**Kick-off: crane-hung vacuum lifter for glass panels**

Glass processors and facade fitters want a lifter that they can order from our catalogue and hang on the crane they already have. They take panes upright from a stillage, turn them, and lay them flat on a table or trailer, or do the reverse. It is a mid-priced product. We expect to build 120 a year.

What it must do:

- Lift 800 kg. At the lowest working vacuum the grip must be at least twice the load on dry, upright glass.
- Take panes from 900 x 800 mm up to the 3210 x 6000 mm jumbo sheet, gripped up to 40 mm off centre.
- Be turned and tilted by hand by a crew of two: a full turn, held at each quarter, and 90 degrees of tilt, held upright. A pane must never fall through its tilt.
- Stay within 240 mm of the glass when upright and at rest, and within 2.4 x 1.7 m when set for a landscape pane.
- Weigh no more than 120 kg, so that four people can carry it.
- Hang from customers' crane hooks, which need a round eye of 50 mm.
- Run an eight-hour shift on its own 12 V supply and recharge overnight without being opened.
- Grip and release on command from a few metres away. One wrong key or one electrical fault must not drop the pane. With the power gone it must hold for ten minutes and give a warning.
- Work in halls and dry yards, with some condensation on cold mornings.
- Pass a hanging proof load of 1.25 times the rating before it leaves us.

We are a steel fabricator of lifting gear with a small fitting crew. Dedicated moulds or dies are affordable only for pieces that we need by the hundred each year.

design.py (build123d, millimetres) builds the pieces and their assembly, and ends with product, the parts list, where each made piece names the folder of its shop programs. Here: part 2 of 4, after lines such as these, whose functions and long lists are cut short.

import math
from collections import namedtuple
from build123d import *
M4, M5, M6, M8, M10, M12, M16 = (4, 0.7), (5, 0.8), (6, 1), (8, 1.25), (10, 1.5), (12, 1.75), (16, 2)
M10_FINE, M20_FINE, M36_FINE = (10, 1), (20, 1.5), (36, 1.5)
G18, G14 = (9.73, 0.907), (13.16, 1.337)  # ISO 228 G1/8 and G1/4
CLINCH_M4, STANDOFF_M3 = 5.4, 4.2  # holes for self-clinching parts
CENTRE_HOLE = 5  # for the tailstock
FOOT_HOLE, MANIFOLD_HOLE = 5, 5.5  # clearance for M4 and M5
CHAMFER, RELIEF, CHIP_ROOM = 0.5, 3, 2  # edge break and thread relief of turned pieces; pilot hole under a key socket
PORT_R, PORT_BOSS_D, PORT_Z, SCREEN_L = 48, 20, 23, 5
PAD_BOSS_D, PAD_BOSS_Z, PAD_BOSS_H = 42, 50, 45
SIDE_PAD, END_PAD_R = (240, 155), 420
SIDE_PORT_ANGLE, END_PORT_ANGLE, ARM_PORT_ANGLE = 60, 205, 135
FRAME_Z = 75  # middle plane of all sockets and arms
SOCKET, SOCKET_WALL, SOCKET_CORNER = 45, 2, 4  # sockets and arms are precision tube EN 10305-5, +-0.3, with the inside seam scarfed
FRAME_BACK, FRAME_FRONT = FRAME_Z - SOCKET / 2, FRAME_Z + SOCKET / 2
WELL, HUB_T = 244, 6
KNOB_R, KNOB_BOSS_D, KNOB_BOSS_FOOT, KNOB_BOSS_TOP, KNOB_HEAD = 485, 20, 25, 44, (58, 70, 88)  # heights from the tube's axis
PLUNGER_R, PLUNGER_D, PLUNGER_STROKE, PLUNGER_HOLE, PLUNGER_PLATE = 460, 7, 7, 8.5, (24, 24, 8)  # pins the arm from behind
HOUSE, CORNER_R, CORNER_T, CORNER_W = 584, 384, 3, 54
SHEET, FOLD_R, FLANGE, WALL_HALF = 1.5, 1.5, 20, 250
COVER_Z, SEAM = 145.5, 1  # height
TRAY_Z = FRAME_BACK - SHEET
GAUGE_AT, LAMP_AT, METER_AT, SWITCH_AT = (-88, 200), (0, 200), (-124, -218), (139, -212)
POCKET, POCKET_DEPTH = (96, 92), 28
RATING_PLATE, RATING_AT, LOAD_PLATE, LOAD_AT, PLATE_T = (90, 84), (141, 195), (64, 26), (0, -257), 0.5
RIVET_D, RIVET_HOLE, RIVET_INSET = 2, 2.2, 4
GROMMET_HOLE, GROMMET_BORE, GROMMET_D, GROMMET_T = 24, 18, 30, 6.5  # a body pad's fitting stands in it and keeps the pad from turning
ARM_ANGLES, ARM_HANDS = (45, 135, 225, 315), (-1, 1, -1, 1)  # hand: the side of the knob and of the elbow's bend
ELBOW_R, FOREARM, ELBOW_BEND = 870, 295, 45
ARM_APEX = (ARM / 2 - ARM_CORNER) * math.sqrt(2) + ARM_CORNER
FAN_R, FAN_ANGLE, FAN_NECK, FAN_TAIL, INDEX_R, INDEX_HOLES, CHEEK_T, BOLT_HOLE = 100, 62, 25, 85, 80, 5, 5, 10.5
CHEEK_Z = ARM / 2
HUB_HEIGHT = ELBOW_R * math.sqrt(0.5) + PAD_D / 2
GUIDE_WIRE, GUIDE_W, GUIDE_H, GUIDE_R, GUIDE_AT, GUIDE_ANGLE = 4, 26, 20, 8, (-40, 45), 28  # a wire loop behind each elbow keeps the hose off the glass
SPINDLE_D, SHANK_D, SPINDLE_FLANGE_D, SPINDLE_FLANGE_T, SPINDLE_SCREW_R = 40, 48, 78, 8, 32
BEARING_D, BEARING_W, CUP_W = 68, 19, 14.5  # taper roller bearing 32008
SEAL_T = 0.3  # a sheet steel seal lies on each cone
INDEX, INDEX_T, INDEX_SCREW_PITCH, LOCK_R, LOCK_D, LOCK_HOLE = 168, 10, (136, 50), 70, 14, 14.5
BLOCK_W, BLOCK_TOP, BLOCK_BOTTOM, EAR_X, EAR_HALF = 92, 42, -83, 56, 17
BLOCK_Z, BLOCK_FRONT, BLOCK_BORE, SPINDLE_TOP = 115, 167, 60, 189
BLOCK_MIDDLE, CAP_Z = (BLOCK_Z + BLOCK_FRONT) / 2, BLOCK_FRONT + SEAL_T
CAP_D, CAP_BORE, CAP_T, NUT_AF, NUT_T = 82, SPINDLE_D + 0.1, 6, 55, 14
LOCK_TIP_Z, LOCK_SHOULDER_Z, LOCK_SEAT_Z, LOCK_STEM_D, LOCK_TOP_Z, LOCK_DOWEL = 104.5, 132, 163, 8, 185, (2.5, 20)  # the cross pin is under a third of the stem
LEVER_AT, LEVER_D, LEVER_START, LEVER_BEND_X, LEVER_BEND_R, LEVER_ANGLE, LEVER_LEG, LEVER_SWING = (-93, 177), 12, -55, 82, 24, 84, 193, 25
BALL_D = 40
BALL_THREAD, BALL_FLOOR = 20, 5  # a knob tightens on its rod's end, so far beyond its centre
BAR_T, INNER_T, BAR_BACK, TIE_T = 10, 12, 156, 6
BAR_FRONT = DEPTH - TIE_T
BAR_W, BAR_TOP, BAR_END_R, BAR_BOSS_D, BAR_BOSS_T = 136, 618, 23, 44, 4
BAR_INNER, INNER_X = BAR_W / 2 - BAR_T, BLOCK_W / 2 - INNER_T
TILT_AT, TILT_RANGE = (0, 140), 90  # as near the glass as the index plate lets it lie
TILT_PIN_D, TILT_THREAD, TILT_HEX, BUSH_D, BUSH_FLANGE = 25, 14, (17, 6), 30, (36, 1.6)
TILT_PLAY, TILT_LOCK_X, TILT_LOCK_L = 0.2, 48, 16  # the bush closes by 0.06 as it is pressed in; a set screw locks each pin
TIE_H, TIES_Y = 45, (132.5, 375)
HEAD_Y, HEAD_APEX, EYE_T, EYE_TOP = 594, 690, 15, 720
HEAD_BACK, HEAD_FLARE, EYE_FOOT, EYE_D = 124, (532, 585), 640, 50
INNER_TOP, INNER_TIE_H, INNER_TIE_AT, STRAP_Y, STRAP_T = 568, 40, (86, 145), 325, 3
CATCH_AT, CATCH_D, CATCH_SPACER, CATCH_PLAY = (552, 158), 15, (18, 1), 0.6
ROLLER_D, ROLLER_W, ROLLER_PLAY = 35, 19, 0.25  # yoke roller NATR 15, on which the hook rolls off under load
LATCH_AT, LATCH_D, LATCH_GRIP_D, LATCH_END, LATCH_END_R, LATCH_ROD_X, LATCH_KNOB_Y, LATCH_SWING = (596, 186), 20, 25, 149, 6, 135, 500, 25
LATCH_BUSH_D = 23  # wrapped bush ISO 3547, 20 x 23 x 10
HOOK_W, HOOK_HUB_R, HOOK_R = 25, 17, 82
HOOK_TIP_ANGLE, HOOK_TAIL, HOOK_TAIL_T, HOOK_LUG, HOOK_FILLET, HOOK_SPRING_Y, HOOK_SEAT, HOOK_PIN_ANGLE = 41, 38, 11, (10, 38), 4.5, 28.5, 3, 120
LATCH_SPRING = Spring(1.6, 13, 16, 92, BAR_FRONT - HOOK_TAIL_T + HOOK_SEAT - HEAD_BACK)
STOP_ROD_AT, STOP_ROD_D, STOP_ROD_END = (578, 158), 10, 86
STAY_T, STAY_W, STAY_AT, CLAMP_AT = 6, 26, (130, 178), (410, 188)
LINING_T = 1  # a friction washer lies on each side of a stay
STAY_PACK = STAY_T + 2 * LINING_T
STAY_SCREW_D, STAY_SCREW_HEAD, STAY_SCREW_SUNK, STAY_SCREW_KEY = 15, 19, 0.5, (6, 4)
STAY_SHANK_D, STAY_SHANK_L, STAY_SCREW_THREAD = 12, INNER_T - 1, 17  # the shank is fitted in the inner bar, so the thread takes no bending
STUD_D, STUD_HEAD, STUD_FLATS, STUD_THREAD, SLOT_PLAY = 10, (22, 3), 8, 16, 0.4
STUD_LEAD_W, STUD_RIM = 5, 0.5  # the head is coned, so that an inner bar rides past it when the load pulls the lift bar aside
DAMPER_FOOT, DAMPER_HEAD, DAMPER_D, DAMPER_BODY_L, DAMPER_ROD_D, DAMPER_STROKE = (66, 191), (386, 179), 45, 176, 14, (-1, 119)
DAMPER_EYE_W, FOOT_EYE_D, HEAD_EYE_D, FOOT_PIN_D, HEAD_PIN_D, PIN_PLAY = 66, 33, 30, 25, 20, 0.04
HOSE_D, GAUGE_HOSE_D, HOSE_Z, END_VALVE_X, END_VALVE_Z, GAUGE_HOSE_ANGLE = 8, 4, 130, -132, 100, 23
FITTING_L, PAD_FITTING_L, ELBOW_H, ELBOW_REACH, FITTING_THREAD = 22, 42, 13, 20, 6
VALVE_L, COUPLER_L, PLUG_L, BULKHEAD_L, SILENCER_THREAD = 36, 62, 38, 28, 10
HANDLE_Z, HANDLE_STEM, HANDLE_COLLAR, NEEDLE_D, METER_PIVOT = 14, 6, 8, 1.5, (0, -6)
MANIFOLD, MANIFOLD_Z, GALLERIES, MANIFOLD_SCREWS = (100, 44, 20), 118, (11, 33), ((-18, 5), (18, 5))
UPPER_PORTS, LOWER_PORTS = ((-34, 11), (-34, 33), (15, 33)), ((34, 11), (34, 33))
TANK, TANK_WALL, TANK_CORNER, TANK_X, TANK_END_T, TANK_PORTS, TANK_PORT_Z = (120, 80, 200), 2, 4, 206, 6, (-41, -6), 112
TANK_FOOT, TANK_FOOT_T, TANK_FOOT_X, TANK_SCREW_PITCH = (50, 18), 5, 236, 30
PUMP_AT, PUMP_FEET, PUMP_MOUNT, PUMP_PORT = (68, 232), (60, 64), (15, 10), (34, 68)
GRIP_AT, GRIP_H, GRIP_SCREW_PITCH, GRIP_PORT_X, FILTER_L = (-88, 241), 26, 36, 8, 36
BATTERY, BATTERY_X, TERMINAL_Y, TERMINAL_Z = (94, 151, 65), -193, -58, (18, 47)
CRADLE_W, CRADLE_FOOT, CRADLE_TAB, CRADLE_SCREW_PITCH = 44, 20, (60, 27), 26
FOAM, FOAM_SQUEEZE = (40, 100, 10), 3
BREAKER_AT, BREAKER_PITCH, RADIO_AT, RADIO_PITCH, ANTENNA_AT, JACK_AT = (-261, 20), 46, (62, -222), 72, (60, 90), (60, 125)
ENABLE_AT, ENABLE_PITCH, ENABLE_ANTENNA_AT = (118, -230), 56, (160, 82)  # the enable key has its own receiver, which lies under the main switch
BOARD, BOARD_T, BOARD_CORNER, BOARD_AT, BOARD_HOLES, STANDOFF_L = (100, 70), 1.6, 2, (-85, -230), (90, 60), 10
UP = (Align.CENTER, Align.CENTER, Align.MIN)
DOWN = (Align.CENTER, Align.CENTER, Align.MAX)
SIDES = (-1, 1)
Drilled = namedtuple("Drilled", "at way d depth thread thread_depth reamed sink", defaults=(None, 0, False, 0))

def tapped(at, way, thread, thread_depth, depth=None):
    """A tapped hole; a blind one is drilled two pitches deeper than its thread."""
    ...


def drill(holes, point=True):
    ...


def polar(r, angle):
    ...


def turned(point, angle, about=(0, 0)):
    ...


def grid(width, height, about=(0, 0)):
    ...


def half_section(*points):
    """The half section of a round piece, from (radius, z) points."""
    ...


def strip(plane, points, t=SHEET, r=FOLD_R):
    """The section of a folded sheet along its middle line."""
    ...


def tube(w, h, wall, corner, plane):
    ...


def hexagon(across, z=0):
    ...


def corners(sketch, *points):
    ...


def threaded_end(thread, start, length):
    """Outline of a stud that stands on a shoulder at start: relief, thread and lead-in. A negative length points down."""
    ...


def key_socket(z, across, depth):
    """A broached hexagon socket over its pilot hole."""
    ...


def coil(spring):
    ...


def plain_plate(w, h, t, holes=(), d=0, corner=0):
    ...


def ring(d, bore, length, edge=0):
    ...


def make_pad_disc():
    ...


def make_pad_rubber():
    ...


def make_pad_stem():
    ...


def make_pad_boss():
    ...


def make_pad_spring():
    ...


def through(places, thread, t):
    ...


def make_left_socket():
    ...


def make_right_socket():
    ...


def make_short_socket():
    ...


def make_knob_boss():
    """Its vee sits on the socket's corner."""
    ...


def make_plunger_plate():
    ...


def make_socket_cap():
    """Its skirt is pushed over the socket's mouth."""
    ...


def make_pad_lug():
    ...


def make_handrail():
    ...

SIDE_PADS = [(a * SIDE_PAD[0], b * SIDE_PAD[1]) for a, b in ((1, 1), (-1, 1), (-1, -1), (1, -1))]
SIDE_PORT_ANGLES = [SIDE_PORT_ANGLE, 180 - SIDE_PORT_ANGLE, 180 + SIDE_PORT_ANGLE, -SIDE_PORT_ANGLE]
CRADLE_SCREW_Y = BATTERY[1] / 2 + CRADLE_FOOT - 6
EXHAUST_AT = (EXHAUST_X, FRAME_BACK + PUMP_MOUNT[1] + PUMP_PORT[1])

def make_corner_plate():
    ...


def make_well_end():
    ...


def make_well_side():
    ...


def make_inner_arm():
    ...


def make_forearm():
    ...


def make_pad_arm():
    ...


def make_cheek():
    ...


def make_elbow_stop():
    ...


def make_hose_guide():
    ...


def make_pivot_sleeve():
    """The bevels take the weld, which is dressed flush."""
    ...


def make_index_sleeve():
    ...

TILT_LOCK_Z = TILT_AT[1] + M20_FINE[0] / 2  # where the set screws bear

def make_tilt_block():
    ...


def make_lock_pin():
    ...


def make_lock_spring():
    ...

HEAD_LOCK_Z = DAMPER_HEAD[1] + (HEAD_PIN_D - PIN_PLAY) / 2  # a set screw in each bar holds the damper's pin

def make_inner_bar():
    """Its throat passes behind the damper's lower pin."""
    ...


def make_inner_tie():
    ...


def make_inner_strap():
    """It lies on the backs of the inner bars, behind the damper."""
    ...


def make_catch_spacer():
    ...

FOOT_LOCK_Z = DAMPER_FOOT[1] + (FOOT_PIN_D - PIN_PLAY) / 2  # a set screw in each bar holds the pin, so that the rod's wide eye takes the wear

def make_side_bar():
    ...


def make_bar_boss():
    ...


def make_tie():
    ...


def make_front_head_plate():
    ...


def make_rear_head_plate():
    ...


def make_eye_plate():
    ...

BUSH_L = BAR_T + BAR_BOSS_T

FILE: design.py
def make_tilt_bush():
    r, bore = BUSH_D / 2 + 0.035, TILT_PIN_D / 2
    with BuildPart() as part:
        revolve(half_section((bore, -BUSH_FLANGE[1]), (BUSH_FLANGE[0] / 2, -BUSH_FLANGE[1]), (BUSH_FLANGE[0] / 2, 0), (r, 0), (r, BUSH_L - 1), (r - CHAMFER, BUSH_L), (bore + CHAMFER, BUSH_L), (bore, BUSH_L - CHAMFER)), Axis.Z)
    return part.part


TILT_PIN_L = BAR_INNER + BUSH_L - EAR_X


def make_tilt_pin():
    r = (TILT_PIN_D - TILT_PLAY) / 2
    with BuildPart() as part:
        revolve(half_section((0, -TILT_THREAD), *reversed(threaded_end(M20_FINE, 0, -TILT_THREAD)), (r - CHAMFER, 0), (r, CHAMFER), (r, TILT_PIN_L), (0, TILT_PIN_L)), Axis.Z)
        extrude(hexagon(TILT_HEX[0], TILT_PIN_L), TILT_HEX[1])
    return part.part


def from_latch(at):
    return at[0] - LATCH_AT[0], at[1] - LATCH_AT[1]


HOOK_TAIL_Z = BAR_FRONT - LATCH_AT[1]
HOOK_PIN_HOLE = Drilled((*polar(HOOK_HUB_R, HOOK_PIN_ANGLE), HOOK_W / 2), (*polar(-1, HOOK_PIN_ANGLE), 0), 6, 2 * HOOK_HUB_R)
HOOK_SEAT_HOLE = Drilled((HOOK_SPRING_Y, HOOK_TAIL_Z - HOOK_TAIL_T, HOOK_W / 2), (0, 1, 0), LATCH_SPRING.outer + 1, HOOK_SEAT)


def hook_outline():
    """The jaw is an arc about the shaft, so the load cannot open it; the roller pushes its tip aside as it comes in."""
    catch, mouth = from_latch(CATCH_AT), ROLLER_D / 2 + CATCH_PLAY
    reach, angle = math.hypot(*catch), math.degrees(math.atan2(catch[1], catch[0]))
    lug = turned(from_latch(STOP_ROD_AT), LATCH_SWING)[0] + STOP_ROD_D / 2
    tip, heel, throat = polar(reach + mouth, 180 + HOOK_TIP_ANGLE), polar(HOOK_R, 178 + HOOK_TIP_ANGLE - 6), polar(reach - mouth, angle)
    back = [(lug, 2 - HOOK_HUB_R), (lug, -HOOK_LUG[1]), (HOOK_LUG[0], -HOOK_LUG[1]), (HOOK_HUB_R - 1, -HOOK_HUB_R), (HOOK_HUB_R - 1, HOOK_TAIL_Z - HOOK_TAIL_T)]
    tail = [(HOOK_TAIL, HOOK_TAIL_Z - HOOK_TAIL_T), (HOOK_TAIL, HOOK_TAIL_Z), (HOOK_HUB_R - 5, HOOK_TAIL_Z), (0, HOOK_HUB_R)]
    with BuildSketch() as outline:
        with BuildLine():
            Polyline(throat, (-HOOK_HUB_R, 2 - HOOK_HUB_R), *back, *tail)
            Line(CenterArc((0, 0), HOOK_HUB_R, 90, 45) @ 1, (-HOOK_R, 0))
            RadiusArc((-HOOK_R, 0), heel, -HOOK_R)
            Line(heel, tip)
            RadiusArc(tip, polar(reach + mouth, angle), reach + mouth)
            ThreePointArc(polar(reach + mouth, angle), (catch[0] + polar(mouth, angle - 90)[0], catch[1] + polar(mouth, angle - 90)[1]), throat)
        make_face()
        fillet(corners(outline, back[0], (-HOOK_HUB_R, 2 - HOOK_HUB_R), (-HOOK_R, 0), polar(HOOK_HUB_R, 135), back[-1]), HOOK_FILLET)
        fillet(corners(outline, tip), 0.5)
    return outline.sketch


def make_latch_hook():
    with BuildPart() as part:
        extrude(hook_outline(), HOOK_W, dir=(0, 0, 1))
        Hole(LATCH_D / 2)
        drill([HOOK_PIN_HOLE])
        drill([HOOK_SEAT_HOLE], point=False)
    return part.part


LATCH_SHAFT_HOLES = [Drilled((*polar(LATCH_D / 2, HOOK_PIN_ANGLE), 0), (*polar(-1, HOOK_PIN_ANGLE), 0), 6, LATCH_D + 2), tapped((-LATCH_GRIP_D / 2, 0, LATCH_ROD_X), (1, 0, 0), M12, 16.5, 19.5)]


def make_latch_shaft():
    r, grip, shoulder = LATCH_D / 2 - 0.04, LATCH_GRIP_D / 2, BAR_W / 2 + 0.3
    with BuildPart() as part:
        revolve(half_section((0, (CENTRE_HOLE - BAR_W) / 2), (CENTRE_HOLE / 2, -BAR_W / 2), (r - 1, -BAR_W / 2), (r, 1 - BAR_W / 2), (r, shoulder), (grip, shoulder), (grip, LATCH_END), (0, LATCH_END)), Axis.Z)
        fillet(part.edges().filter_by(GeomType.CIRCLE).sort_by(Axis.Z)[-1], LATCH_END_R)
        drill(LATCH_SHAFT_HOLES)
    return part.part


LATCH_SPACER_L, LATCH_SPACER_WALL = BAR_INNER - HOOK_W / 2 - 0.5, 2


def make_latch_spacer():
    return ring(LATCH_GRIP_D, LATCH_GRIP_D - 2 * LATCH_SPACER_WALL, LATCH_SPACER_L)


LATCH_ROD_START, LATCH_ROD_END = -1.5, LATCH_AT[0] - LATCH_KNOB_Y + BALL_FLOOR  # measured down from the shaft's axis
LATCH_ROD_THREAD = 14  # it is screwed in to the thread's end


def make_latch_rod():
    return ring(M12[0], 0, LATCH_ROD_END - LATCH_ROD_START, CHAMFER)


def make_latch_spring():
    return coil(LATCH_SPRING)


CLIPS = {8: (16, 1), 12: (23, 1.3)}  # DIN 6799: groove, then outside and thickness
STOP_CLIP, CATCH_CLIP, CLIP_PLAY = 8, 12, 0.05
CLIP_GAP, PIN_END = 0.4, 4.5  # from a clip to the face beside it, and from that face to the pin's end


def groove_starts(inner, groove):
    return -inner - CLIPS[groove][1] - CLIP_PLAY, inner


def grooved_pin(d, start, end, groove=0, grooves=(), centred=True):
    with BuildPart() as part:
        with Locations((0, 0, start)):
            Cylinder(d / 2, end - start, align=UP)
        chamfer(part.edges().filter_by(GeomType.CIRCLE), CHAMFER)
        for z in grooves:
            width = CLIPS[groove][1] + CLIP_PLAY
            revolve(half_section((groove / 2, z), (d, z), (d, z + width), (groove / 2, z + width)), Axis.Z, mode=Mode.SUBTRACT)
        if centred:
            with Locations((0, 0, end)):
                Cone(0, CENTRE_HOLE / 2, CENTRE_HOLE / 2, align=DOWN, mode=Mode.SUBTRACT)
    return part.part


STOP_ROD_GROOVES = groove_starts(BAR_INNER - CLIP_GAP - CLIPS[STOP_CLIP][1], STOP_CLIP)
CATCH_GROOVES = groove_starts(BLOCK_W / 2 + CLIP_GAP, CATCH_CLIP)


def make_stop_rod():
    return grooved_pin(STOP_ROD_D, -BAR_W / 2, STOP_ROD_END, STOP_CLIP, STOP_ROD_GROOVES, centred=False)


def make_catch_pin():
    return grooved_pin(CATCH_D - PIN_PLAY, -BLOCK_W / 2 - PIN_END, BLOCK_W / 2 + PIN_END, CATCH_CLIP, CATCH_GROOVES)


def make_damper_head_pin():
    return grooved_pin(HEAD_PIN_D - PIN_PLAY, -BLOCK_W / 2, BLOCK_W / 2)


def make_damper_foot_pin():
    return grooved_pin(FOOT_PIN_D - PIN_PLAY, -BAR_W / 2, BAR_W / 2)


STAY_ANGLE = math.degrees(math.atan2(CLAMP_AT[1] - STAY_AT[1], CLAMP_AT[0] - STAY_AT[0]))
STAY_SLOT = (math.dist(CLAMP_AT, TILT_AT) - math.dist(STAY_AT, TILT_AT) - 2, math.dist(turned(CLAMP_AT, TILT_RANGE, TILT_AT), STAY_AT) - SLOT_PLAY / 2)  # its end stops the pane flat
STAY_HOLES = [Drilled((0, 0, STAY_T), (0, 0, -1), STAY_SCREW_D, STAY_T + 2, sink=STAY_SCREW_HEAD + 2 * STAY_SCREW_SUNK + SLOT_PLAY)]


def make_stay():
    start, end = STAY_SLOT
    with BuildPart() as part:
        with BuildSketch():
            with Locations((end / 2, 0)):
                SlotCenterToCenter(end, STAY_W)
            with Locations(((start + end) / 2, 0)):
                SlotCenterToCenter(end - start, STUD_D + SLOT_PLAY, mode=Mode.SUBTRACT)
        extrude(amount=STAY_T)
        drill(STAY_HOLES)
    return part.part


STAY_X = BAR_INNER - LINING_T - STAY_T
STAY_SCREW_L, STAY_SCREW_TIP = STAY_X + STAY_T - BLOCK_W / 2 - STAY_SCREW_SUNK, -STAY_SHANK_L - STAY_SCREW_THREAD


def make_stay_screw():
    """Its shoulder bears on the inner bar at z = 0."""
    r, head, shank = (STAY_SCREW_D - TILT_PLAY) / 2, STAY_SCREW_HEAD / 2, (STAY_SHANK_D - PIN_PLAY) / 2
    with BuildPart() as part:
        revolve(half_section((0, STAY_SCREW_TIP), *reversed(threaded_end(M10, -STAY_SHANK_L, -STAY_SCREW_THREAD)), (shank - CHAMFER, -STAY_SHANK_L), (shank, CHAMFER - STAY_SHANK_L), (shank, 0), (r, 0),
                             (r, STAY_SCREW_L - head + r), (head - 0.3, STAY_SCREW_L - 0.3), (head - 0.3, STAY_SCREW_L), (0, STAY_SCREW_L)), Axis.Z)
        key_socket(STAY_SCREW_L, *STAY_SCREW_KEY)
    return part.part


STUD_SHANK, STUD_FLATS_Z = STAY_PACK + BAR_T - 3, STAY_PACK - LINING_T


def make_clamp_stud():
    r, head = STUD_D / 2, STUD_HEAD[0] / 2
    with BuildPart() as part:
        revolve(half_section((0, -STUD_HEAD[1]), (head - STUD_LEAD_W, -STUD_HEAD[1]), (head, -STUD_RIM), (head, 0), (r, 0), (r, STUD_SHANK), *threaded_end(M8, STUD_SHANK, STUD_THREAD), (0, STUD_SHANK + STUD_THREAD)), Axis.Z)
        with Locations(*[(0, s * STUD_FLATS, STUD_FLATS_Z) for s in SIDES]):
            Box(2 * STUD_D, STUD_FLATS, STUD_SHANK - STUD_FLATS_Z, align=UP, mode=Mode.SUBTRACT)
    return part.part


# Tank, manifolds, battery cradle, board
def make_tank_shell():
    with BuildPart() as part:
        extrude(tube(*TANK[:2], TANK_WALL, TANK_CORNER, Plane.XY), TANK[2])
    return part.part


TANK_END_HOLES = through([(x, TANK_PORT_Z - FRAME_BACK - TANK[1] / 2) for x in TANK_PORTS], G18, TANK_END_T)


def make_tank_end():
    with BuildPart() as part:
        add(plain_plate(*TANK[:2], TANK_END_T, corner=TANK_CORNER))
        drill(TANK_END_HOLES)
    return part.part


def make_tank_foot():
    return plain_plate(*TANK_FOOT, TANK_FOOT_T, grid(TANK_SCREW_PITCH, 0), FOOT_HOLE)


def manifold_holes(ports):
    """Two galleries with a port at each end, a cross drilling that joins them, and ports in the back."""
    length, width, _ = MANIFOLD
    z = HOSE_Z - MANIFOLD_Z
    holes = [Drilled((-length / 2, y, z), (1, 0, 0), 7, length - 5) for y in GALLERIES]
    holes += [Drilled((0, width, z), (0, -1, 0), 6, width - GALLERIES[0]), *[Drilled((*at, 0), (0, 0, 1), 6, z) for at in ports]]
    holes += [tapped((s * length / 2, y, z), (-s, 0, 0), G18, 7.5, 9) for s in SIDES for y in GALLERIES]
    holes += [tapped((0, width, z), (0, -1, 0), G18, 7.5, 9), *[tapped((*at, 0), (0, 0, 1), G18, 7.5, 9) for at in ports]]
    return holes + [tapped((x, 0, h), (0, 1, 0), M5, 8) for x, h in MANIFOLD_SCREWS]


def manifold(ports):
    with BuildPart() as part:
        Box(*MANIFOLD, align=(Align.CENTER, Align.MIN, Align.MIN))
        drill(manifold_holes(ports))
    return part.part


def make_upper_manifold():
    return manifold(UPPER_PORTS)


def make_lower_manifold():
    return manifold(LOWER_PORTS)


CRADLE_Y, CRADLE_X = BATTERY[1] / 2 + SHEET, BATTERY[0] / 2 + SHEET  # middle lines of its legs and tabs
CRADLE_END, CRADLE_H = BATTERY[1] / 2 + CRADLE_FOOT + 1, BATTERY[2] + FOAM[2] - FOAM_SQUEEZE


def make_battery_cradle():
    top, foot = CRADLE_H + SHEET / 2, SHEET / 2
    with BuildPart() as part:
        extrude(strip(Plane.YZ, [(-CRADLE_END, foot), (-CRADLE_Y, foot), (-CRADLE_Y, top), (CRADLE_Y, top), (CRADLE_Y, foot), (CRADLE_END, foot)]), CRADLE_W / 2, both=True)
        extrude(strip(Plane.XZ, [(-CRADLE_X, top - CRADLE_TAB[1]), (-CRADLE_X, top), (CRADLE_X, top), (CRADLE_X, top - CRADLE_TAB[1])]), CRADLE_TAB[0] / 2, both=True)
        with Locations(*grid(CRADLE_SCREW_PITCH, 2 * CRADLE_SCREW_Y)):
            Hole(FOOT_HOLE / 2)
    return part.part


def make_control_board():
    return plain_plate(*BOARD, BOARD_T, grid(*BOARD_HOLES), 3.2, BOARD_CORNER)


# Standard parts
def screw(d, length, head, high, key):
    with BuildPart() as part:
        Cylinder(head / 2, high, align=UP)
        chamfer(part.edges().sort_by(Axis.Z)[-1], high / 10)
        Cylinder(d / 2, length, align=DOWN)
        extrude(hexagon(key, high), -high / 2, mode=Mode.SUBTRACT)
    return part.part


def cap_screw(d, length):  # ISO 4762
    return screw(d, length, *{4: (7, 4, 3), 6: (10, 6, 5), 8: (13, 8, 6)}[d])


def button_screw(d, length):  # ISO 7380
    head, high, key = {3: (5.7, 1.65, 2), 4: (7.6, 2.2, 2.5), 5: (9.5, 2.75, 3), 6: (10.5, 3.3, 4)}[d]
    with BuildPart() as part:
        revolve(half_section((0, -length), (d / 2, -length), (d / 2, 0), (head / 2, 0), (head / 2, 0.15 * high), (0.45 * head, 0.4 * high), (0.22 * head, high), (0, high)), Axis.Z)
        extrude(hexagon(key, high), -0.6 * high, mode=Mode.SUBTRACT)
    return part.part


def sunk_screw(d, length, key):  # ISO 10642
    with BuildPart() as part:
        revolve(half_section((0, -length), (d / 2, -length), (d / 2, -0.62 * d), (1.12 * d, 0), (0, 0)), Axis.Z)
        extrude(hexagon(key), -0.6 * key, mode=Mode.SUBTRACT)
    return part.part


def set_screw(d, length, key):  # ISO 4026
    with BuildPart() as part:
        Cylinder(d / 2, length, align=DOWN)
        extrude(hexagon(key), -key, mode=Mode.SUBTRACT)
    return part.part


def hex_bolt(length):  # ISO 4017 M10
    with BuildPart() as part:
        extrude(hexagon(16), 6.4)
        Cylinder(5, length, align=DOWN)
    return part.part


def lock_nut(d):  # ISO 7040
    across, high, whole = {8: (13, 6.8, 9.2), 10: (16, 8.4, 11.4), 16: (24, 14.8, 19.6)}[d]
    with BuildPart() as part:
        extrude(hexagon(across), high)
        with Locations((0, 0, high)):
            Cone(0.47 * across, 0.4 * across, whole - high, align=UP)
        Hole(d / 2)
    return part.part


WASHERS = {8: (16, 8.4, 1.6), 10: (20, 10.5, 2), 16: (30, 17, 3)}  # ISO 7089


def e_clip(groove):
    outside, t = CLIPS[groove]
    with BuildPart() as part:
        Cylinder(outside / 2, t, align=UP)
        Hole(groove / 2)
        Box(outside, 0.85 * groove, t, align=(Align.MIN, Align.CENTER, Align.MIN), mode=Mode.SUBTRACT)
    return part.part


def make_rivet():
    """As set, with a head at each end."""
    grip, head, high = PLATE_T + SHEET, 1.75 * RIVET_D / 2, 0.6 * RIVET_D
    with BuildPart() as part:
        with BuildSketch(Plane.XZ):
            with BuildLine():
                ThreePointArc((head, 0), (0.6 * head, 0.7 * high), (0, high))
                Line((0, high), (0, -grip - high))
                ThreePointArc((0, -grip - high), (0.6 * head, -grip - 0.7 * high), (head, -grip))
                Polyline((head, -grip), (RIVET_D / 2, -grip), (RIVET_D / 2, 0), (head, 0))
            make_face()
        revolve(axis=Axis.Z)
    return part.part


def make_grommet():
    """The sheet lies in its groove, from z = 0; its tapered lip is pushed through."""
    lip, bore, groove, flange = (GROMMET_T - SHEET) / 2, GROMMET_BORE / 2, GROMMET_HOLE / 2, GROMMET_D / 2
    with BuildPart() as part:
        revolve(half_section((bore, 1 - lip), (bore + 1, -lip), (flange - 1, -lip), (flange, 1 - lip), (flange, 0), (groove, 0), (groove, SHEET), (groove + 0.8, SHEET), (groove - CHAMFER, SHEET + lip),
                             (bore, SHEET + lip)), Axis.Z)
    return part.part


def make_clinch_nut():
    with BuildPart() as part:
        Cylinder(7.9 / 2, 2, align=UP)
        Cylinder(CLINCH_M4 / 2, 0.9, align=DOWN)
        Hole(M4[0] / 2)
    return part.part


# Bought units
def make_bearing_cone():
    """With its rollers and cage; the wide face lies at z = 0."""
    with BuildPart() as part:
        revolve(half_section((SPINDLE_D / 2, 0), (27, 0), (32, 3), (32, BEARING_W - CUP_W), (28, BEARING_W), (SPINDLE_D / 2, BEARING_W)), Axis.Z)
    return part.part


def make_bearing_cup():
    with BuildPart() as part:
        revolve(half_section((32.05, BEARING_W - CUP_W), (BEARING_D / 2, BEARING_W - CUP_W), (BEARING_D / 2, BEARING_W), (28.05, BEARING_W)), Axis.Z)
    return part.part


def make_bearing_seal():
    """It is clamped against the cone's wide face at z = 0, and its rim runs on the cup."""
    rim, lip = BEARING_D / 2 - 0.6, BEARING_W - CUP_W
    with BuildPart() as part:
        revolve(half_section((SPINDLE_D / 2 + 0.05, 0), (27.5, 0), (rim - SEAL_T, 3), (rim - SEAL_T, lip), (rim, lip), (rim, 3 - SEAL_T / 2), (27.5, -SEAL_T), (SPINDLE_D / 2 + 0.05, -SEAL_T)), Axis.Z)
    return part.part


def make_catch_roller():
    with BuildPart() as part:
        with Locations((0, 0, (1 - ROLLER_W) / 2)):
            add(ring(ROLLER_D, 0, ROLLER_W - 1, CHAMFER))
        Cylinder(13, ROLLER_W)
        Hole(CATCH_D / 2)
    return part.part


def make_spindle_nut():
    with BuildPart() as part:
        extrude(hexagon(NUT_AF), NUT_T)
        revolve(half_section((0, 0), (32, 0), (32, NUT_T - 2.6), (NUT_AF / 2, NUT_T), (0, NUT_T)), Axis.Z, mode=Mode.INTERSECT)
        Hole(M36_FINE[0] / 2)
        drill([Drilled((0, -NUT_AF / 2, NUT_T / 2), (0, 1, 0), M6[0], NUT_AF / 2)], point=False)
    return part.part


def make_grease_nipple():
    with BuildPart() as part:
        extrude(hexagon(7), 3)
        revolve(half_section((0, -5), (3, -5), (3, 3), (4, 4), (4, 9), (2, 11), (0, 11)), Axis.Z)
    return part.part


def make_ball_knob():
    """DIN 319; the floor of its thread bears on the rod's end."""
    with BuildPart() as part:
        Sphere(BALL_D / 2)
        split(bisect_by=Plane.XY.offset(BALL_FLOOR - BALL_THREAD))
        with Locations((0, 0, BALL_FLOOR)):
            Cylinder(M12[0] / 2, BALL_D, align=DOWN, mode=Mode.SUBTRACT)
    return part.part


def make_star_knob():
    """DIN 6336, drawn along its stud from the tube's axis."""
    neck, star, top = KNOB_HEAD
    with BuildPart() as part:
        with BuildSketch(Plane.XY.offset(star)) as lobes:
            Circle(26)
            with PolarLocations(30, 7):
                Circle(8, mode=Mode.SUBTRACT)
            fillet(lobes.vertices(), 3)
        extrude(amount=top - star)
        revolve(half_section((0, star), (22, star), (26, star + 4), (26, top - 5), (19, top), (0, top)), Axis.Z, mode=Mode.INTERSECT)
        revolve(half_section((0, ARM_APEX), (4.4, ARM_APEX), (5, ARM_APEX + 0.6), (5, neck), (11, neck), (12, star), (0, star)), Axis.Z)
    return part.part


PLUNGER_THREAD, PLUNGER_BODY = 7, 16


def make_plunger_body():
    """Its shoulder lies at z = 0."""
    with BuildPart() as part:
        extrude(hexagon(12), 5)
        Cylinder(5.8, PLUNGER_BODY, align=UP)
        Cylinder(M10_FINE[0] / 2, PLUNGER_THREAD, align=DOWN)
        Hole(PLUNGER_D / 2 + 0.03)
        with Locations((0, 0, 1)):
            Cylinder(4.5, PLUNGER_STROKE + 3, align=UP, mode=Mode.SUBTRACT)
    return part.part


def make_plunger_pin():
    r, tip, knob = PLUNGER_D / 2, -PLUNGER_THREAD - PLUNGER_STROKE, PLUNGER_BODY
    with BuildPart() as part:
        revolve(half_section((0, tip), (r - CHAMFER, tip), (r, tip + CHAMFER), (r, 2), (4.4, 2), (4.4, 4), (r, 4), (r, knob), (7.5, knob), (7.5, knob + 3), (12.5, knob + 6), (12.5, knob + 9),
                             (9, knob + 11), (0, knob + 11)), Axis.Z)
    return part.part


CLAMP_HUB_L = 31


def make_clamp_lever():
    with BuildPart() as part:
        with BuildSketch(Plane.XZ) as arm:
            outline = [(0, 17), (0, 29), (20, 38), (54, 46), (55, 40), (20, 29)]
            Polygon(*outline, align=None)
            fillet(corners(arm, outline[2], outline[5]), 20)
            fillet(corners(arm, *outline[3:5]), 2.5)
        extrude(amount=6, both=True)
        revolve(half_section((0, 0), (7.5, 0), (7.5, 6), (9.5, 7), (9.5, CLAMP_HUB_L - 3), (7, CLAMP_HUB_L), (0, CLAMP_HUB_L)), Axis.Z)
        Cylinder(M8[0] / 2, 17, align=UP, mode=Mode.SUBTRACT)
    return part.part


def make_lever_screw():
    """It holds a clamp lever's handle on its toothed hub."""
    with BuildPart() as part:
        Cylinder(5.5, 3, align=UP)
        fillet(part.edges().sort_by(Axis.Z)[-1], 1.5)
        extrude(hexagon(4, 3), -2, mode=Mode.SUBTRACT)
    return part.part


DAMPER_L, PISTON = math.dist(DAMPER_FOOT, DAMPER_HEAD), (40, 23, 35)


def make_damper_body():
    """Along z from its pin; the pin lies along x."""
    r, rod, floor, gland = DAMPER_D / 2, DAMPER_ROD_D / 2 + 0.03, PISTON[1] + DAMPER_STROKE[0], PISTON[2] + DAMPER_STROKE[1]
    with BuildPart() as part:
        revolve(half_section((0, 0), (HEAD_EYE_D / 2 - 1, 0), (r, 12), (r, DAMPER_BODY_L - 2), (r - 2, DAMPER_BODY_L), (rod, DAMPER_BODY_L), (rod, gland), (PISTON[0] / 2, gland), (PISTON[0] / 2, floor), (0, floor)), Axis.Z)
        Cylinder(HEAD_EYE_D / 2, DAMPER_EYE_W, rotation=(0, 90, 0))
        Cylinder(HEAD_PIN_D / 2 + 0.02, DAMPER_EYE_W, rotation=(0, 90, 0), mode=Mode.SUBTRACT)
    return part.part


def make_damper_rod():
    r, (bore, start, end) = DAMPER_ROD_D / 2, PISTON
    with BuildPart() as part:
        revolve(half_section((0, start), (bore / 2 - 0.03, start), (bore / 2 - 0.03, end), (r, end), (r, DAMPER_L), (0, DAMPER_L)), Axis.Z)
        with Locations(Pos(0, 0, DAMPER_L) * Rot(0, 90, 0)):
            Cylinder(FOOT_EYE_D / 2, DAMPER_EYE_W)
            Cylinder(FOOT_PIN_D / 2 + 0.02, DAMPER_EYE_W, mode=Mode.SUBTRACT)
    return part.part


def make_pad_screen():
    with BuildPart() as part:
        Cylinder(G18[0] / 2, SCREEN_L, align=UP)
        with Locations((0, 0, 1)):
            Cylinder(3.5, SCREEN_L, align=UP, mode=Mode.SUBTRACT)
        Hole(0.8)
        with PolarLocations(2.4, 6):
            Hole(0.8)
    return part.part


def straight_fitting(length):
    with BuildPart() as part:
        extrude(hexagon(14), 7)
        revolve(half_section((0, -FITTING_THREAD), (G18[0] / 2, -FITTING_THREAD), (G18[0] / 2, 0), (6.8, 0), (6.8, length), (0, length)), Axis.Z)
        Hole(3)
        drill([Drilled((0, 0, length), (0, 0, -1), HOSE_D + 0.2, 14)], point=False)
    return part.part

def elbow(thread, across, hose=HOSE_D, female=False):
    with BuildPart() as part:
        extrude(hexagon(across), 5)
        Cylinder(6.5, ELBOW_H + 6.5, align=UP)
        with Locations(Pos(0, 0, ELBOW_H) * Rot(0, 90, 0)):
            Cylinder(hose / 2 + 2.4, ELBOW_REACH, align=UP)
            Cylinder(hose / 2 - 1, ELBOW_REACH, align=UP, mode=Mode.SUBTRACT)
        drill([Drilled((ELBOW_REACH, 0, ELBOW_H), (-1, 0, 0), hose + 0.2, 12)], point=False)
        Cylinder(thread[0] / 2, FITTING_THREAD, align=UP if female else DOWN, mode=Mode.SUBTRACT if female else Mode.ADD)
        drill([Drilled((0, 0, -FITTING_THREAD), (0, 0, 1), 5.8, FITTING_THREAD + ELBOW_H + 3.5)], point=False)
    return part.part


def make_ball_valve():
    """Its male end passes through the wall, whose outer face is z = 0."""
    with BuildPart() as part:
        extrude(hexagon(20), VALVE_L)
        Cylinder(G14[0] / 2, 12, align=DOWN)
        Hole(4)
        drill([Drilled((0, 0, VALVE_L), (0, 0, -1), G14[0], 10), Drilled((0, -10, HANDLE_Z), (0, 1, 0), HANDLE_STEM + 0.1, 5),
               Drilled((0, -7, HANDLE_Z), (0, 1, 0), HANDLE_COLLAR + 0.1, 2)], point=False)
    return part.part


def make_valve_handle():
    with BuildPart() as part:
        with Locations(Plane((0, -10, HANDLE_Z), z_dir=(0, -1, 0))):
            Cylinder(8, 6, align=UP)
            Cylinder(HANDLE_STEM / 2, 5, align=DOWN)
            with Locations((0, 0, -3)):
                Cylinder(HANDLE_COLLAR / 2, 2, align=DOWN)
        with BuildSketch(Plane.XZ.offset(16)):
            with Locations((0, HANDLE_Z + 1)):
                SlotOverall(24, 7, rotation=90)
        extrude(amount=10)
    return part.part


def make_bulkhead_fitting():
    with BuildPart() as part:
        extrude(hexagon(17), 13)
        Cylinder(6.8, BULKHEAD_L, align=UP)
        Hole(3)
        drill([Drilled((0, 0, 0), (0, 0, 1), G14[0], 11.5), Drilled((0, 0, BULKHEAD_L), (0, 0, -1), HOSE_D + 0.2, 13)], point=False)
    return part.part


def make_coupler():
    with BuildPart() as part:
        revolve(half_section((0, -8), (G14[0] / 2, -8), (G14[0] / 2, 0), (8, 0), (8, 12), (10, 12), (10, 38), (12.5, 39), (12.5, 44), (11.5, 45), (11.5, 52), (12.5, 53), (12.5, 58), (9, COUPLER_L), (0, COUPLER_L)), Axis.Z)
        extrude(hexagon(21, 12), 10)
        Hole(3.6)
        drill([Drilled((0, 0, COUPLER_L), (0, 0, -1), 12, 20)], point=False)
    return part.part


def make_coupler_plug():
    with BuildPart() as part:
        revolve(half_section((0, -20), (6, -20), (6, 16), (7.5, 16), (7.5, PLUG_L - 2), (6, PLUG_L), (0, PLUG_L)), Axis.Z)
        extrude(hexagon(16, 6), 7)
        extrude(hexagon(16, 22), 8)
        Hole(3)
        drill([Drilled((0, 0, PLUG_L), (0, 0, -1), HOSE_D + 0.2, 14)], point=False)
    return part.part


def make_pump():
    x, z = PUMP_PORT
    with BuildPart() as part:
        add(plain_plate(PUMP_FEET[0] + 14, PUMP_FEET[1] + 14, 3, grid(*PUMP_FEET), 4.5, 5))
        Box(48, 52, 52, align=UP)
        with Locations(Pos(24, 0, 30) * Rot(0, 90, 0)):
            Cylinder(25, 70, align=UP)
        with BuildSketch(Plane.XY.offset(52)):
            Circle(30)
            with PolarLocations(28, 4, 30):
                Circle(6)
        extrude(amount=25)
        with Locations((0, 0, 77)), PolarLocations(28, 4, 30):
            Cylinder(3.5, 3, align=UP)
        with Locations(Pos(0, 0, z) * Rot(0, 90, 0)):
            Cylinder(8, 2 * x)
        drill([Drilled((s * x, 0, z), (-s, 0, 0), G18[0], 8) for s in SIDES], point=False)
    return part.part


def make_silencer():
    """A flat sintered disc in a hexagon; its male end passes through the wall."""
    with BuildPart() as part:
        extrude(hexagon(16), 4)
        Cylinder(G14[0] / 2, SILENCER_THREAD, align=DOWN)
        drill([Drilled((0, 0, -SILENCER_THREAD), (0, 0, 1), 8, SILENCER_THREAD + 2)], point=False)
    return part.part


def make_pump_mount():
    with BuildPart() as part:
        Cylinder(PUMP_MOUNT[0] / 2, PUMP_MOUNT[1], align=UP)
        Cylinder(M4[0] / 2, 6, align=DOWN)
        drill([Drilled((0, 0, PUMP_MOUNT[1]), (0, 0, -1), M4[0], 6)], point=False)
    return part.part


def make_grip_valve():
    """Tank port on top, pad port toward the hub, vent with silencer opposite; a coil at each end."""
    with BuildPart() as part:
        Box(48, 30, GRIP_H, align=UP)
        with Locations(*grid(80, 0)):
            Box(32, 22, GRIP_H - 2, align=UP)
        with Locations(Pos(0, 15, GRIP_H / 2) * Rot(-90, 0, 0)):
            Cone(6, 4, 12, align=UP)
        with Locations(*grid(GRIP_SCREW_PITCH, 0, (0, 9))):
            Hole(2.25)
        drill([Drilled((0, -4, GRIP_H), (0, 0, -1), G18[0], 7), Drilled((GRIP_PORT_X, -15, GRIP_H / 2 - 2), (0, 1, 0), G18[0], 7)], point=False)
    return part.part


def make_filter():
    with BuildPart() as part:
        Box(20, 20, FILTER_L, align=UP)
        Cylinder(G18[0] / 2, FITTING_THREAD, align=DOWN)
        extrude(Plane((10, 0, FILTER_L / 2), z_dir=(1, 0, 0)) * hexagon(20), 16)
        with Locations(Pos(26, 0, FILTER_L / 2) * Rot(0, 90, 0)):
            Cylinder(8, 10, align=UP)
        Hole(2.5)
        drill([Drilled((0, 0, FILTER_L), (0, 0, -1), G18[0], 7)], point=False)
    return part.part


def port_unit(across, d, length, bore=0):
    """A unit that screws into a G1/8 port by its hexagon."""
    with BuildPart() as part:
        extrude(hexagon(across), min(length, 8))
        Cylinder(d / 2, length, align=UP)
        Cylinder(G18[0] / 2, FITTING_THREAD, align=DOWN)
        if bore:
            Hole(bore / 2)
            drill([Drilled((0, 0, length), (0, 0, -1), HOSE_D + 0.2, 14)], point=False)
    return part.part


CHECK_L, SENSOR_L = 40, 36


def make_battery():
    with BuildPart() as part:
        Box(*BATTERY, align=UP)
        fillet(part.edges(), 2)
        with Locations(*[(-BATTERY[0] / 2, TERMINAL_Y, z) for z in TERMINAL_Z]):
            Box(12, 6.3, 0.8)
    return part.part


def make_wire_saddle():
    with BuildPart() as part:
        Box(28, 19, 2, align=UP)
        with BuildSketch(Plane.XZ):
            with Locations((0, 10.5)):
                RectangleRounded(27.4, 19.4, 3)
                RectangleRounded(25, 17, 1.8, mode=Mode.SUBTRACT)
        extrude(amount=3, both=True)
    return part.part


def eared_box(size, pitch, studs=()):
    with BuildPart() as part:
        add(plain_plate(size[0], pitch + 12, 2, grid(0, pitch), 4.5, 3))
        Box(*size, align=UP)
        for y in studs:
            with Locations((0, y, size[2])):
                Cylinder(2.5, 8, align=UP)
    return part.part


BREAKER, RADIO, ENABLE_RADIO = (18, 32, 18), (50, 58, 24), (36, 44, 18)


def make_antenna():
    with BuildPart() as part:
        Cone(18, 16, 10, align=UP)
        Cylinder(5, 9, align=DOWN)
    return part.part


def panel_unit(bezel, high, body, deep, face=0):
    """An instrument whose bezel lies on the panel at z = 0; its dial is sunk in the bezel."""
    with BuildPart() as part:
        Cylinder(bezel / 2, high, align=UP)
        fillet(part.edges().sort_by(Axis.Z)[-1], min(high / 2, bezel / 2 - face / 2 - 0.5))
        Cylinder(body / 2, deep, align=DOWN)
        if face:
            drill([Drilled((0, 0, high), (0, 0, -1), face, 2.5)], point=False)
    return part.part


GAUGE_DEEP, GAUGE_STEM, METER_DEEP, LAMP_DEEP, SWITCH_DEEP = 24, 9, 34, 32, 42


def make_gauge():
    with BuildPart() as part:
        add(panel_unit(47, 5, 40, GAUGE_DEEP, 39))
        Cylinder(G18[0] / 2, GAUGE_DEEP + GAUGE_STEM + FITTING_THREAD, align=DOWN)
    return part.part


def make_alarm_lamp():
    """Its lens has the buzzer's slots."""
    with BuildPart() as part:
        add(panel_unit(32, 5, 22, LAMP_DEEP))
        with BuildSketch(Plane.XY.offset(5)):
            Circle(12.5)
            Circle(11.7, mode=Mode.SUBTRACT)
            Circle(1.5)
            with PolarLocations(6.5, 4, 45):
                SlotOverall(7, 2.4)
        extrude(amount=-1.5, mode=Mode.SUBTRACT)
    return part.part


def dial(d, sweep, pivot=(0, 0)):
    """A dial with its engraved ticks."""
    with BuildPart() as part:
        Cylinder(d / 2, 1, align=UP)
        with Locations((0, 0, 1)), PolarLocations(d / 2 - 4, 11, 90 - sweep / 2, sweep, endpoint=True):
            Box(4, 0.8, 0.6, mode=Mode.SUBTRACT)
        with Locations(pivot):
            Hole(NEEDLE_D / 2)
    return part.part


def make_pointer():
    with BuildPart() as part:
        with BuildSketch():
            Polygon((-5, -1.5), (15, -0.4), (15, 0.4), (-5, 1.5), align=None)
            Circle(2.5)
        extrude(amount=0.8)
        Cylinder(NEEDLE_D / 2, 1, align=DOWN)
    return part.part


def panel_nut(d, outside):
    return ring(outside, d, 6)


def make_switch_body():
    with BuildPart() as part:
        add(plain_plate(64, 64, 4, corner=5))
        Cylinder(11, 10, align=DOWN)
        Hole(HANDLE_STEM / 2 + 0.05)
    return part.part


def make_switch_block():
    with BuildPart() as part:
        Cylinder(22, SWITCH_DEEP, align=DOWN)
        Cylinder(11, 10, align=DOWN, mode=Mode.SUBTRACT)
    return part.part


def make_switch_knob():
    with BuildPart() as part:
        Cone(25, 23, 9, align=UP)
        with BuildSketch(Plane.XY.offset(9)):
            SlotOverall(45, 13)
        extrude(amount=13, taper=5)
        Cylinder(HANDLE_STEM / 2, 14, align=DOWN)
        with Locations((0, 0, -14)):
            Cylinder(HANDLE_COLLAR / 2, 1, align=DOWN)
    return part.part


def make_charge_socket():
    with BuildPart() as part:
        revolve(half_section((0, -13), (3.25, -13), (3.25, -8), (4, -8), (4, 0), (5, 0), (5, 2), (2.8, 2), (2.8, -6), (0, -6)), Axis.Z)
    return part.part


def make_socket_nut():
    with BuildPart() as part:
        extrude(hexagon(11), 2)
        Hole(4)
    return part.part


# Places
FACE = Pos(0, 0, HUB_HEIGHT) * Rot(90, 0, 0)
FLIP = Rot(180, 0, 0)


def at(x=0, y=0, z=0):
    return FACE * Pos(x, y, z)


def edgewise(x, on=(0, 0)):
    """For pieces drawn in (y, z), whose own z runs to the right from x."""
    return FACE * Plane((x, *on), x_dir=(0, 1, 0), z_dir=(1, 0, 0)).location


def outward(side, x, on):
    """Its own z points away from the middle, on the left or the right."""
    return edgewise(side * x, on) * Rot(90 - 90 * side, 0, 0)


def pair(inner, t, on=(0, 0)):
    return [edgewise(-inner - t, on), edgewise(inner, on)]


ARMS = [FACE * Rot(0, 0, a) * Pos(0, 0, FRAME_Z) for a in ARM_ANGLES]
END_ARMS = [FACE * Rot(0, 0, a) * Pos(0, 0, FRAME_Z) for a in (90, 270)]
FOREARMS = [arm * Pos(ELBOW_R, 0) * Rot(0, 0, hand * ELBOW_BEND) for arm, hand in zip(ARMS, ARM_HANDS)]
KNOBS = [arm * Pos(KNOB_R, 0) * Rot(-45 * hand, 0, 0) for arm, hand in zip(ARMS, ARM_HANDS)]
PLUNGERS = [arm * Pos(PLUNGER_R, 0, -SOCKET / 2 - PLUNGER_PLATE[2]) * FLIP for arm in ARMS]
INDEXES = [arm * Pos(ELBOW_R - INDEX_R, 0) for arm in ARMS]
PADS = [fore * Pos(FOREARM, 0, -FRAME_Z) * Rot(0, 0, -hand * ARM_PORT_ANGLE) for fore, hand in zip(FOREARMS, ARM_HANDS)]
PADS += [at(0, s * END_PAD_R) * Rot(0, 0, s * END_PORT_ANGLE) for s in (1, -1)]
PADS += [at(*xy) * Rot(0, 0, a) for xy, a in zip(SIDE_PADS, SIDE_PORT_ANGLES)]
PAD_PORTS = [pad * Pos(PORT_R, 0, PORT_Z) for pad in PADS]
PAD_ELBOWS = [port * Rot(0, 0, -hand * 15) for port, hand in zip(PAD_PORTS, ARM_HANDS)] + [port * Rot(0, 0, s * 30) for port, s in zip(PAD_PORTS[4:], (1, -1))]
PAD_TOP = PAD_BOSS_Z + PAD_BOSS_H
QUARTERS = [FACE * Rot(0, 0, a) for a in (0, 180, 90, 270)]
RADIAL = Plane((0, 0, 0), x_dir=(0, 0, -1), z_dir=(1, 0, 0)).location
VALVES = [arm * Pos(CORNER_R, 0, HOSE_Z - FRAME_Z) * RADIAL for arm in ARMS]
VALVES += [at(END_VALVE_X, s * HOUSE / 2, END_VALVE_Z) * Rot(0, 0, 90 * s) * RADIAL for s in (1, -1)]
BULKHEADS = [valve * Pos(0, 0, -t) * FLIP for valve, t in zip(VALVES, [CORNER_T] * 4 + [SHEET] * 2)]
VALVE_ELBOWS = [valve * Pos(0, 0, VALVE_L) * Rot(0, 0, -s * 55) for valve, s in zip(VALVES[4:], (1, -1))]
MANIFOLDS = [quarter * Pos(0, WELL / 2 + SHEET, MANIFOLD_Z) for quarter in QUARTERS[:2]]
GALLERY_ENDS = [at(math.copysign(MANIFOLD[0] / 2, x), math.copysign(WELL / 2 + SHEET + g, y), HOSE_Z) * Rot(0, math.copysign(90, x), 0) for g in GALLERIES for x, y in SIDE_PADS]
CROSS_ELBOWS = [block * Pos(0, MANIFOLD[1], HOSE_Z - MANIFOLD_Z) * Rot(-90, 0, 0) * Rot(0, 0, turn) for block, turn in zip(MANIFOLDS, (170, 10))]
BACK_PORTS = [MANIFOLDS[0] * Pos(*xy) * FLIP for xy in UPPER_PORTS] + [MANIFOLDS[1] * Pos(*xy) * FLIP for xy in LOWER_PORTS]
LINK_ELBOWS, SUPPLY_FITTING, GAUGE_PORT, PAD_SENSOR = [BACK_PORTS[0] * Rot(0, 0, 180), BACK_PORTS[3]], BACK_PORTS[1], BACK_PORTS[2] * Rot(0, 0, 180 + GAUGE_HOSE_ANGLE), BACK_PORTS[4]
TANK_AXIS = at(TANK_X, TANK[2] / 2, FRAME_BACK + TANK[1] / 2) * Rot(90, 0, 0)
TANK_OUTLET, CHECK_VALVE, TANK_DRAIN, TANK_SENSOR = [at(TANK_X + x, s * (TANK[2] / 2 + TANK_END_T), TANK_PORT_Z) * Rot(-90 * s, 0, 0) for s in (1, -1) for x in TANK_PORTS]
PUMP = at(*PUMP_AT, FRAME_BACK + PUMP_MOUNT[1])
PUMP_OUTLET, PUMP_INLET = [PUMP * Pos(s * PUMP_PORT[0], 0, PUMP_PORT[1]) * Rot(0, 90 * s, 0) for s in SIDES]
EXHAUST = at(EXHAUST_AT[0], HOUSE / 2, EXHAUST_AT[1]) * Rot(0, 0, 90) * RADIAL
EXHAUST_BULKHEAD = EXHAUST * Pos(0, 0, -SHEET) * FLIP
GRIP = at(*GRIP_AT, FRAME_BACK)
GRIP_OUTLET, FILTER = GRIP * Pos(GRIP_PORT_X, -15, GRIP_H / 2 - 2) * Rot(90, 0, 0), GRIP * Pos(0, -4, GRIP_H)
FILTER_ELBOW = FILTER * Pos(0, 0, FILTER_L) * Rot(0, 0, -15)
COVER_TOP = COVER_Z + SHEET
GAUGE, LAMP, METER, SWITCH = at(*GAUGE_AT, COVER_TOP), at(*LAMP_AT, COVER_TOP), at(*METER_AT, COVER_TOP), at(*SWITCH_AT, COVER_Z - POCKET_DEPTH + SHEET)
GAUGE_ELBOW = GAUGE * Pos(0, 0, -GAUGE_DEEP - GAUGE_STEM) * FLIP
UNDER_COVER = Pos(0, 0, -SHEET) * FLIP
JACK, ANTENNA, ENABLE_ANTENNA = (at(x, -HOUSE / 2, z) * Rot(90, 0, 0) for x, z in (JACK_AT, ANTENNA_AT, ENABLE_ANTENNA_AT))
BOARD_Z = TRAY_Z + STANDOFF_L
LEVER = at(0, *LEVER_AT)
BEARINGS = [at(z=BLOCK_Z), at(z=BLOCK_FRONT) * FLIP]
SPINDLE_NUT = at(z=CAP_Z + CAP_T) * Rot(0, 0, 60)
CLAMPS = [outward(s, BAR_W / 2, CLAMP_AT) for s in SIDES]
LATCH = edgewise(0, LATCH_AT)
HOOK_PIN = LATCH * Rot(0, 0, HOOK_PIN_ANGLE) * Rot(0, 90, 0)
LATCH_ROD = LATCH * Pos(0, 0, LATCH_ROD_X) * Rot(0, -90, 0)
DAMPER = FACE * Plane((0, *DAMPER_HEAD), x_dir=(1, 0, 0), z_dir=(0, DAMPER_FOOT[0] - DAMPER_HEAD[0], DAMPER_FOOT[1] - DAMPER_HEAD[1])).location
LATCH_SEAT = at(0, LATCH_AT[0] + HOOK_SPRING_Y, HEAD_BACK)
TOP_CHEEK = CHEEK_Z + CHEEK_T
HOSE_GUIDES = [fore * Pos(GUIDE_AT[0], -hand * GUIDE_AT[1], -TOP_CHEEK) * Rot(0, 0, -hand * GUIDE_ANGLE) * FLIP for fore, hand in zip(FOREARMS, ARM_HANDS)]

if __name__ == "__main__":
    disc, rubber, stem, boss, pad_spring, screen = make_pad_disc(), make_pad_rubber(), make_pad_stem(), make_pad_boss(), make_pad_spring(), make_pad_screen()
    left_socket, right_socket, short_socket, socket_cap, lug, rail = make_left_socket(), make_right_socket(), make_short_socket(), make_socket_cap(), make_pad_lug(), make_handrail()
    knob_boss, plunger_plate, plunger_body, plunger_pin, saddle = make_knob_boss(), make_plunger_plate(), make_plunger_body(), make_plunger_pin(), make_wire_saddle()
    corner_plate, well_end, well_side, clinch_nut = make_corner_plate(), make_well_end(), make_well_side(), make_clinch_nut()
    inner_arm, forearm, pad_arm, cheek, elbow_stop = make_inner_arm(), make_forearm(), make_pad_arm(), make_cheek(), make_elbow_stop()
    pivot_sleeve, index_sleeve, star_knob = make_pivot_sleeve(), make_index_sleeve(), make_star_knob()
    inner_bar, tie, side_bar, bar_boss, bush, tilt_pin = make_inner_bar(), make_tie(), make_side_bar(), make_bar_boss(), make_tilt_bush(), make_tilt_pin()
    stay, stay_screw, stud, clamp_lever, lever_screw = make_stay(), make_stay_screw(), make_clamp_stud(), make_clamp_lever(), make_lever_screw()
    lining, latch_bush, catch_spacer, seal = ring(STUD_HEAD[0], STUD_D + 0.2, LINING_T), ring(LATCH_BUSH_D, LATCH_D, BAR_T, 0.4), make_catch_spacer(), make_bearing_seal()
    hose_guide, grommet, rivet, pad_fitting, sensor = make_hose_guide(), make_grommet(), make_rivet(), straight_fitting(PAD_FITTING_L), port_unit(17, 16, SENSOR_L)
    cone, cup, ball, tank_end, tank_foot, mount, pointer = make_bearing_cone(), make_bearing_cup(), make_ball_knob(), make_tank_end(), make_tank_foot(), make_pump_mount(), make_pointer()
    straight, small_elbow, large_elbow, bulkhead = straight_fitting(FITTING_L), elbow(G18, 14), elbow(G14, 17), make_bulkhead_fitting()
    valve, handle, coupler, plug = make_ball_valve(), make_valve_handle(), make_coupler(), make_coupler_plug()
    washer, nut = {d: ring(*size) for d, size in WASHERS.items()}, {d: lock_nut(d) for d in WASHERS}
    pivot_bolt, index_bolt, arm_bolt, index_screw, m6_screw = hex_bolt(70), hex_bolt(55), cap_screw(8, 60), sunk_screw(6, 16, 4), cap_screw(6, 14)
    cover_screw, foot_screw, grip_screw, manifold_screw, board_screw = button_screw(4, 8), cap_screw(4, 10), cap_screw(4, 30), button_screw(5, 8), button_screw(3, 6)
    standoff, clip = ring(STANDOFF_M3, 3, STANDOFF_L), {groove: e_clip(groove) for groove in CLIPS}
    small_grub, grub, long_grub = set_screw(5, 6, 2.5), set_screw(6, 8, 3), set_screw(6, TILT_LOCK_L, 3)

    assembly = Compound(children=[
        *[place * side_bar for place in pair(BAR_INNER, BAR_T)],  # Side bar
        *[outward(s, BAR_W / 2, TILT_AT) * bar_boss for s in SIDES],  # Bar boss
        *[at(0, y, BAR_FRONT) * tie for y in TIES_Y],  # Tie
        at(z=BAR_FRONT) * make_front_head_plate(),  # Front head plate-1
        at(z=HEAD_BACK - TIE_T) * make_rear_head_plate(),  # Rear head plate-1
        edgewise(-EYE_T / 2) * make_eye_plate(),  # Eye plate-1
        *[outward(s, BAR_INNER, TILT_AT) * bush for s in SIDES],  # Tilt bush
        *[place * latch_bush for place in pair(BAR_INNER, BAR_T, LATCH_AT)],  # Latch bush
        LATCH * make_latch_shaft(),  # Latch shaft-1
        LATCH * Pos(0, 0, -HOOK_W / 2) * make_latch_hook(),  # Latch hook-1
        LATCH * Pos(0, 0, HOOK_W / 2) * make_latch_spacer(),  # Latch spacer-1
        HOOK_PIN * Pos(0, 0, -15) * ring(6, 3.5, 30),  # Hook pin-1
        LATCH_ROD * Pos(0, 0, LATCH_ROD_START) * make_latch_rod(),  # Latch rod-1
        LATCH_ROD * Pos(0, 0, LATCH_ROD_END - BALL_FLOOR) * ball,  # Ball knob-1
        LATCH_SEAT * make_latch_spring(),  # Latch spring-1
        LATCH_SEAT * Pos(0, 0, -TIE_T) * FLIP * button_screw(6, 50),  # Spring guide-1
        edgewise(0, STOP_ROD_AT) * make_stop_rod(),  # Stop rod-1
        *[edgewise(x, STOP_ROD_AT) * clip[STOP_CLIP] for x in STOP_ROD_GROOVES],  # Stop rod clip
        *[outward(s, BAR_INNER - STAY_PACK, CLAMP_AT) * stud for s in SIDES],  # Clamp stud
        *[outward(s, x, CLAMP_AT) * lining for x in (STAY_X - LINING_T, STAY_X + STAY_T) for s in SIDES],  # Friction washer
        *[place * Rot(0, 0, 180) * clamp_lever for place in CLAMPS],  # Clamp lever
        *[place * Pos(0, 0, CLAMP_HUB_L) * lever_screw for place in CLAMPS],  # Lever screw
        *[outward(s, STAY_X, STAY_AT) * Rot(0, 0, s * STAY_ANGLE) * stay for s in SIDES],  # Stay
        *[outward(s, BLOCK_W / 2, STAY_AT) * stay_screw for s in SIDES],  # Stay screw
        *[outward(s, INNER_X, STAY_AT) * FLIP * washer[10] for s in SIDES],  # Stay washer
        *[outward(s, INNER_X - WASHERS[10][2], STAY_AT) * FLIP * nut[10] for s in SIDES],  # Stay nut
        DAMPER * make_damper_body(),  # Damper body-1
        DAMPER * make_damper_rod(),  # Damper rod-1
        edgewise(0, DAMPER_HEAD) * make_damper_head_pin(),  # Damper head pin-1
        edgewise(0, DAMPER_FOOT) * make_damper_foot_pin(),  # Damper foot pin-1
        *[at(s * (INNER_X + INNER_T / 2), DAMPER_HEAD[0], HEAD_LOCK_Z + 8) * grub for s in SIDES],  # Head pin screw
        *[at(s * (BAR_INNER + BAR_T / 2), DAMPER_FOOT[0], FOOT_LOCK_Z + 6) * small_grub for s in SIDES],  # Foot pin screw
        FACE * make_tilt_block(),  # Tilt block-1
        *[place * inner_bar for place in pair(INNER_X, INNER_T)],  # Inner bar
        at(0, *INNER_TIE_AT) * make_inner_tie(),  # Inner tie-1
        at(0, STRAP_Y, BAR_BACK - STRAP_T) * make_inner_strap(),  # Inner strap-1
        edgewise(0, CATCH_AT) * make_catch_pin(),  # Catch pin-1
        edgewise(0, CATCH_AT) * make_catch_roller(),  # Catch roller-1
        *[outward(s, ROLLER_W / 2 + ROLLER_PLAY, CATCH_AT) * catch_spacer for s in SIDES],  # Catch spacer
        *[edgewise(x, CATCH_AT) * Rot(0, 0, -90) * clip[CATCH_CLIP] for x in CATCH_GROOVES],  # Catch pin clip
        *[outward(s, EAR_X, TILT_AT) * tilt_pin for s in SIDES],  # Tilt pin
        *[at(s * TILT_LOCK_X, TILT_AT[0], TILT_LOCK_Z + TILT_LOCK_L) * long_grub for s in SIDES],  # Pin set screw
        at(0, BLOCK_TOP, BLOCK_MIDDLE) * Rot(-90, 0, 0) * make_grease_nipple(),  # Grease nipple-1
        *[place * cup for place in BEARINGS],  # Bearing cup
        *[place * cone for place in BEARINGS],  # Bearing cone
        *[place * seal for place in BEARINGS],  # Bearing seal
        at(0, -LOCK_R) * make_lock_pin(),  # Lock pin-1
        at(0, -LOCK_R, LOCK_SHOULDER_Z) * make_lock_spring(),  # Lock spring-1
